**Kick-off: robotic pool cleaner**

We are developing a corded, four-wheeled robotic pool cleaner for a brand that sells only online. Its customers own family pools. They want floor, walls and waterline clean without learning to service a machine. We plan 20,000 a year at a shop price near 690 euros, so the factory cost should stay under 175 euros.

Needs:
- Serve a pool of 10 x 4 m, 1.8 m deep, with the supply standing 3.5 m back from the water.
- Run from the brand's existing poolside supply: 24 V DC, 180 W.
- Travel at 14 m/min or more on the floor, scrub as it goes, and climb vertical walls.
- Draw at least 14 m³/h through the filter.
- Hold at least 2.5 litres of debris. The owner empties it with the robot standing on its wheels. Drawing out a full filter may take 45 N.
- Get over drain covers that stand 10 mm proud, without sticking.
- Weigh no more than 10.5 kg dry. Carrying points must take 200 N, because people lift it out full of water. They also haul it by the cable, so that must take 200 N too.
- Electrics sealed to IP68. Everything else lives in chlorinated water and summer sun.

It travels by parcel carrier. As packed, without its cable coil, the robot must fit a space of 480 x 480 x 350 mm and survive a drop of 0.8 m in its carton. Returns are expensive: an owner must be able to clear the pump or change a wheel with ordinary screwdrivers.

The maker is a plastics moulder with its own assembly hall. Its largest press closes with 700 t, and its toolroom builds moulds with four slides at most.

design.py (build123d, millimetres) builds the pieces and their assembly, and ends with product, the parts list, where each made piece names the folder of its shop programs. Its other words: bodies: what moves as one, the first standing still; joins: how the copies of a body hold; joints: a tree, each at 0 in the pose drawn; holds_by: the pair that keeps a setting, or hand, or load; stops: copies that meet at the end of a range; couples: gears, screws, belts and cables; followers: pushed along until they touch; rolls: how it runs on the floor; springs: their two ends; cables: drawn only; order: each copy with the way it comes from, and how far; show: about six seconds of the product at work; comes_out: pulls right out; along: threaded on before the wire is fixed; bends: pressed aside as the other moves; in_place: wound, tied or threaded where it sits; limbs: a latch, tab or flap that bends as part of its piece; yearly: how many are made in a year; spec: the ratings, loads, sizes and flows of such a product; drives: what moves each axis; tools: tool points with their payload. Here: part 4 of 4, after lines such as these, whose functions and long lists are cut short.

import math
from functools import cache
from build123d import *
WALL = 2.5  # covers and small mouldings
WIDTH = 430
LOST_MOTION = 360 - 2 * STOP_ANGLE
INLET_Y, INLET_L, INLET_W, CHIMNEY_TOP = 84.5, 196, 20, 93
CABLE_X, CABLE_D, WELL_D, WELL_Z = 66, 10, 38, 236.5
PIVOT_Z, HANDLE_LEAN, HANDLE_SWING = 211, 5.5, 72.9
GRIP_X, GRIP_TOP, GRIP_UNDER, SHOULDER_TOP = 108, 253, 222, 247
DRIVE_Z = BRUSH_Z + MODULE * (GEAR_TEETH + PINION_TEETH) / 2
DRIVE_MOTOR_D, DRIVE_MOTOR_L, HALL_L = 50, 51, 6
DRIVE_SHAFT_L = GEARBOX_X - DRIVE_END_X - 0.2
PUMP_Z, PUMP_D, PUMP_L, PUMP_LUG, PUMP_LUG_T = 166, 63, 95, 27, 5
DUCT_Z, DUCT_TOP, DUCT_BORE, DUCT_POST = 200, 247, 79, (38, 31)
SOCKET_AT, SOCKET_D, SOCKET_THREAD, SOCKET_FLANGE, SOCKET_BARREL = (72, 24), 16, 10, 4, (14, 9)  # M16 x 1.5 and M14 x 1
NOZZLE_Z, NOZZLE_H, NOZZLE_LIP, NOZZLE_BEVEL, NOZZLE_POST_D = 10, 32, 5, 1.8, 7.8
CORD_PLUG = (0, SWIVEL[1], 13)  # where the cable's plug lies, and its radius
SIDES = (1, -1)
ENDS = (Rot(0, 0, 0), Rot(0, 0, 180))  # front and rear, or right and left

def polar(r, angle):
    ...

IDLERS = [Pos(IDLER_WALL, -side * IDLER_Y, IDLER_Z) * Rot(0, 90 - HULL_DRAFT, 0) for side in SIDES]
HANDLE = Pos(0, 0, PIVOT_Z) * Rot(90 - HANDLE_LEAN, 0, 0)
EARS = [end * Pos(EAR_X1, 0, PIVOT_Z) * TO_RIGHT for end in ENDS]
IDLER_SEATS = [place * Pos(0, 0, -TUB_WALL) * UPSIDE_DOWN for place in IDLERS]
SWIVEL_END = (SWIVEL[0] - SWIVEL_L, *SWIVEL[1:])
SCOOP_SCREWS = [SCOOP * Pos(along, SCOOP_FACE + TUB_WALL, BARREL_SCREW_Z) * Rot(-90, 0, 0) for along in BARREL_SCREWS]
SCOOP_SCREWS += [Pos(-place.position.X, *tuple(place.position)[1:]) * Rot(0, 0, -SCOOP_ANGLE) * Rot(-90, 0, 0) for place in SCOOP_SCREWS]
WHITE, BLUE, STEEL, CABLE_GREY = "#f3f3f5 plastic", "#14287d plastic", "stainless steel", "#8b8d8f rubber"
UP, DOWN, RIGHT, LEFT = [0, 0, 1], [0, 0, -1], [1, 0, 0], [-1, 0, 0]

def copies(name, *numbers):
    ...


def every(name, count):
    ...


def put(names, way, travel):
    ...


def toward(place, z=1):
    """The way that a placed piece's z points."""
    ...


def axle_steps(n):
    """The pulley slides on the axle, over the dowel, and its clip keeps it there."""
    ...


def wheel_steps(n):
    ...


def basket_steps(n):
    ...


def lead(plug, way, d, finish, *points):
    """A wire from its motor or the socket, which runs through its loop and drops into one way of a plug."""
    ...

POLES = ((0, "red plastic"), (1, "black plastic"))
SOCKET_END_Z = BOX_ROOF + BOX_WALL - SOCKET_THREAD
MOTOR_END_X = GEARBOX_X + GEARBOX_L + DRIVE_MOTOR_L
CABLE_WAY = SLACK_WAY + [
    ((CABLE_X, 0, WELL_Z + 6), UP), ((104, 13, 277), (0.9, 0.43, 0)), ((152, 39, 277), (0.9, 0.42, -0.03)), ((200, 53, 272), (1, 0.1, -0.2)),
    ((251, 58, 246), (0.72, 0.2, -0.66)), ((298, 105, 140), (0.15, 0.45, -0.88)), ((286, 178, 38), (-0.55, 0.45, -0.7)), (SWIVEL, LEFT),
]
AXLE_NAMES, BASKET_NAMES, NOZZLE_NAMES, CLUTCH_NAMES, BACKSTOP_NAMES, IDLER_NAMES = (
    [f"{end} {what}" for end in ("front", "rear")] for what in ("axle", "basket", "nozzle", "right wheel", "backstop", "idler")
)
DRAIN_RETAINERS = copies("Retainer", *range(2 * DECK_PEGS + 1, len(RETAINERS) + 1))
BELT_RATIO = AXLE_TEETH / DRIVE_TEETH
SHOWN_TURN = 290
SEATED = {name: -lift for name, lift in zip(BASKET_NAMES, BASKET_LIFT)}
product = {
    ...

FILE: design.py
    # 24 V, 7.5 A: from the poolside box (stop button, timer and filter lamp by the floating cable, 2 x 1.5 mm2, which drops 3 V,
    # through its swivel to the socket on the motor box, and by two leads of 1.25 mm2 to J1 and the 10 A fuse. The controller keeps the sum of the motors under 7.5 A.
    # 21 V, 5 A: pump motor on J2, switched by Q1 over the shunt R1, by two leads of 1 mm2.
    # 21 V, 1.7 A, limited to 1.9 A: drive motor on J3, from the bridge U4, by two leads of 0.33 mm2.
    # 3.3 V, 30 mA: from the regulator U1, behind the dropper R9, for the controller U2, the gyro U3 and, on J4 by three leads, the drive's Hall sensor.
    "cables": [
        {"d": CABLE_D, "finish": CABLE_GREY, "through": [["chassis", list(at), list(heading)] for at, heading in CABLE_WAY]},
        {"d": CABLE_D, "finish": CABLE_GREY, "through": [["cable swivel", list(at), LEFT] for at in (SWIVEL_END, CORD_PLUG)]},
        *[lead("supply", way, 2.6, finish, ((SOCKET_AT[0], SOCKET_AT[1] + 2.5 - 5 * way, SOCKET_END_Z), DOWN)) for way, finish in POLES],
        *[lead("pump", way, 2.4, finish, ((PUMP_D / 2, 2 - 4 * way, 104 + 3 * way), RIGHT)) for way, finish in POLES],
        *[lead("drive", way, 1.6, finish, ((MOTOR_END_X, 21, DRIVE_Z + 3 + 3 * way), RIGHT), ((0, 35.5, DRIVE_Z + 3 + 3 * way), RIGHT)) for way, finish in POLES],
        *[
            lead("hall", way, 1.3, finish, ((MOTOR_END_X + HALL_L / 2, DRIVE_MOTOR_D / 2 - 8, DRIVE_Z - 4 + 2 * way), (0.3, 1, 0)), ((0, 35.5, DRIVE_Z - 8 + 2 * way), RIGHT))
            for way, finish in (*POLES, (2, "yellow plastic"))
        ],
    ],
    "order": [
        {"group": "electronics", "steps": [{"put": ["Board-1"]}, put(every("Power connector", 2) + ["Drive connector-1", "Hall connector-1"], UP, 20)]},
        {"group": "box lid", "steps": [{"put": ["Box lid-1"]}, put("@electronics", UP, 20), put(every("Board screw", 4), UP, 30), put("Box ring-1", UP, 40)]},
        {"group": "seal housing", "steps": [{"put": ["Seal housing-1"]}, put("Pump seal-1", DOWN, 30), put("Pump seal-2", DOWN, 25), put("Housing ring-1", UP, 15)]},
        {"group": "pump", "steps": [{"put": ["Pump motor-1", "Pump shaft-1"]}, put("@seal housing", UP, 60)]},

        {"group": "motor unit", "steps": [
            {"put": ["Motor box-1"]},
            {"put": ["Gear motor-1", "Drive shaft-1"], "path": [[DRIVE_SHAFT_L + 3, 0, 0], [0, 0, -80]]},
            put(every("Foot screw", 4), DOWN, 90),
            put("@pump", DOWN, 170), put(every("Pump screw", 4), DOWN, 125),
            put("Drive seal-1", LEFT, 55), put("Drive seal-2", LEFT, 50),  # seals go on over a thin sleeve that covers the shaft's flat
            put("Box socket-1", UP, 30), put("Socket nut-1", DOWN, 90),
            put("@box lid", DOWN, 40), put(every("Box screw", 16), DOWN, 25),
            put("Propeller-1", UP, 30), put("Washer-6", UP, 10), put("Shaft screw-6", UP, 20),
            put("Outlet duct-1", UP, 40), put(every("Duct screw", 4), UP, 60),
            put("Brush gear-1", LEFT, 40), put("Drive pulley-1", LEFT, 30), put("Pulley flange-1", LEFT, 10), put("Washer-5", LEFT, 10), put("Shaft screw-5", LEFT, 20),
        ]},
        {"put": ["Tub-1"]},
        put(every("Rim end", 2), UP, 60), put("Rim side-1", UP, 40), put("Rim side-2", UP, 40), put(every("Rim screw", 16), DOWN, 40),
        *[put(f"{name}-{n}", toward(end * SCOOP_SCREWS[k], -1), 70) for name, k in (("Right barrel", 0), ("Left barrel", 2)) for n, end in enumerate(ENDS, 1)],
        *[put(f"Barrel screw-{n}", toward(end * place), 25) for n, (end, place) in enumerate([(end, place) for end in ENDS for place in SCOOP_SCREWS], 1)],
        put(every("Drain flap", 4), DOWN, 25), put(DRAIN_RETAINERS, DOWN, 20), put(every("Keel float", 2), UP, 170),
        put(every("Nozzle spring", 4), DOWN, 45), put(every("Nozzle", 2), DOWN, 45), put(copies("Washer", 7, 8, 9, 10), UP, 150), put(every("Nozzle screw", 4), UP, 150),
        *[{"group": name, "steps": [{"put": [f"Idler post-{n}"]}, put(f"Idler-{n}", toward(IDLERS[0], -1), 30)]} for n, name in enumerate(IDLER_NAMES, 1)],
        *[{"put": [f"@{name}"], "path": [[15, 0, 0], [0, 0, 150]]} for name in IDLER_NAMES],
        put(copies("Washer", 11, 12), toward(IDLER_SEATS[0]), 30), put(every("Idler screw", 2), toward(IDLER_SEATS[0]), 30),  # tightened once the belts are on
        put(copies("Bush", 1, 2), LEFT, 40), put(copies("Bush", 4, 5), RIGHT, 40),
        put("@motor unit", UP, 180), put(every("Mount screw", 4), UP, 170),
        {"put": every("Belt", 2), "in_place": "threaded"},  # hung loose on the drive pulley; the axles' pulleys then go into their loops
        *axle_steps(1), *axle_steps(2),
        {"group": "brush", "steps": [{"put": ["Brush shaft-1"]}, put("Brush pinion-1", LEFT, 70), put("Roller brush-1", RIGHT, 330), put(["Hub pin-1", "Brush pin-1"], DOWN, 35)]},  # pinned in a jig
        put("@brush", DOWN, 60), put("Bush-3", LEFT, 40), put("Bush-6", RIGHT, 40), put(every("Clip", 2), DOWN, 30),
        put("Gear guard-1", DOWN, 25), put(every("Guard screw", 2), DOWN, 30), put(every("Backstop", 2), RIGHT, 35),
        *[step for n in range(1, 5) for step in wheel_steps(n)],
        {"group": "cover", "steps": [
            {"put": ["Centre cover-1"]}, put("Gland-1", DOWN, 50), put("Gland nut-1", UP, 30), put("Cover float-1", DOWN, 100),  # the cable is clamped in the gland before its plug is wired
            put(copies("Grip pad", 1, 2), [0, -1, 0], 20), put(copies("Grip pad", 3, 4), [0, 1, 0], 20), put("Friction ring-1", RIGHT, 10), put("Friction ring-2", LEFT, 10),
        ]},
        put("Box plug-1", UP, 50), put("@cover", UP, 110), put(every("Cover screw", 4), UP, 70),
        *basket_steps(1), *basket_steps(2),
        {"group": "handle", "steps": [
            {"put": ["Handle shell-1"]}, put(every("Float", 2), toward(HANDLE, -1), 60), put("Handle shell-2", toward(HANDLE, -1), 60),
            put("Handle cap-1", RIGHT, 110), put("Handle cap-2", LEFT, 110), put(copies("Cap screw", 1, 2), LEFT, 30), put(copies("Cap screw", 3, 4), RIGHT, 30),
        ]},
        put("@handle", [0, *polar(1, 90 - HANDLE_LEAN)], 160),
        *[put(f"{name}-{n}", toward(place), 40) for n, place in enumerate(EARS, 1) for name in ("Pivot sleeve", "Pivot screw", "Pivot plug")],
        put(["Swivel body-1", "Swivel rotor-1"], [0, 1, 0], 40), put("Cord plug-1", UP, 30),
    ],
    "show": [
        {"move": SEATED, "seconds": 1},
        {"move": {"handle": 45}, "seconds": 0.6},
        {"move": {"drive": 360 * BELT_RATIO, "pump": 5400, "inlet flap 1": 40, "inlet flap 2": 40}, "seconds": 1.5, "steady": True},
        {"move": {"drive": (360 - LOST_MOTION) * BELT_RATIO, "pump": 10440, **{name: -LOST_MOTION for name in BACKSTOP_NAMES}}, "seconds": 1.4, "steady": True},
        {"move": {"drive": (360 - LOST_MOTION - SHOWN_TURN) * BELT_RATIO, "pump": 14940, **{name: SHOWN_TURN for name in CLUTCH_NAMES}}, "seconds": 1.25, "steady": True},
        {"move": {"pump": 15840, "handle": 0, "inlet flap 1": 0, "inlet flap 2": 0}, "seconds": 0.6},
    ],
    "spec": {
        "grams": 9480,
        "size": [WIDTH, None, None],
        "volts": 24,
        "watts": 180,
        "ip": 68,
        "loads": [
            {"on": "Handle shell-1", "newtons": 200, "way": UP, "at": list((HANDLE * Pos(0, GRIP_UNDER, WALL)).position)},  # lifted out full of water
            {"on": "Bow-1", "newtons": 45, "way": UP},  # a full basket drawn out
            {"on": "Gland-1", "newtons": 200, "way": UP},  # hauled out by the cable
            {"joint": "drive", "newton_metres": 3},
        ],
        "flows": [  # bore: the openings of the outlet's guard
            {"of": "water", "bar": 0.1, "in": [0, -side * INLET_Y, NOZZLE_Z + 3], "out": [25, 5, DUCT_TOP - 10], "open": {name: SEATED[name], f"inlet flap {n}": 45}, "bore": 8}
            for n, name, side in zip((1, 2), BASKET_NAMES, SIDES)
        ],
    },
}
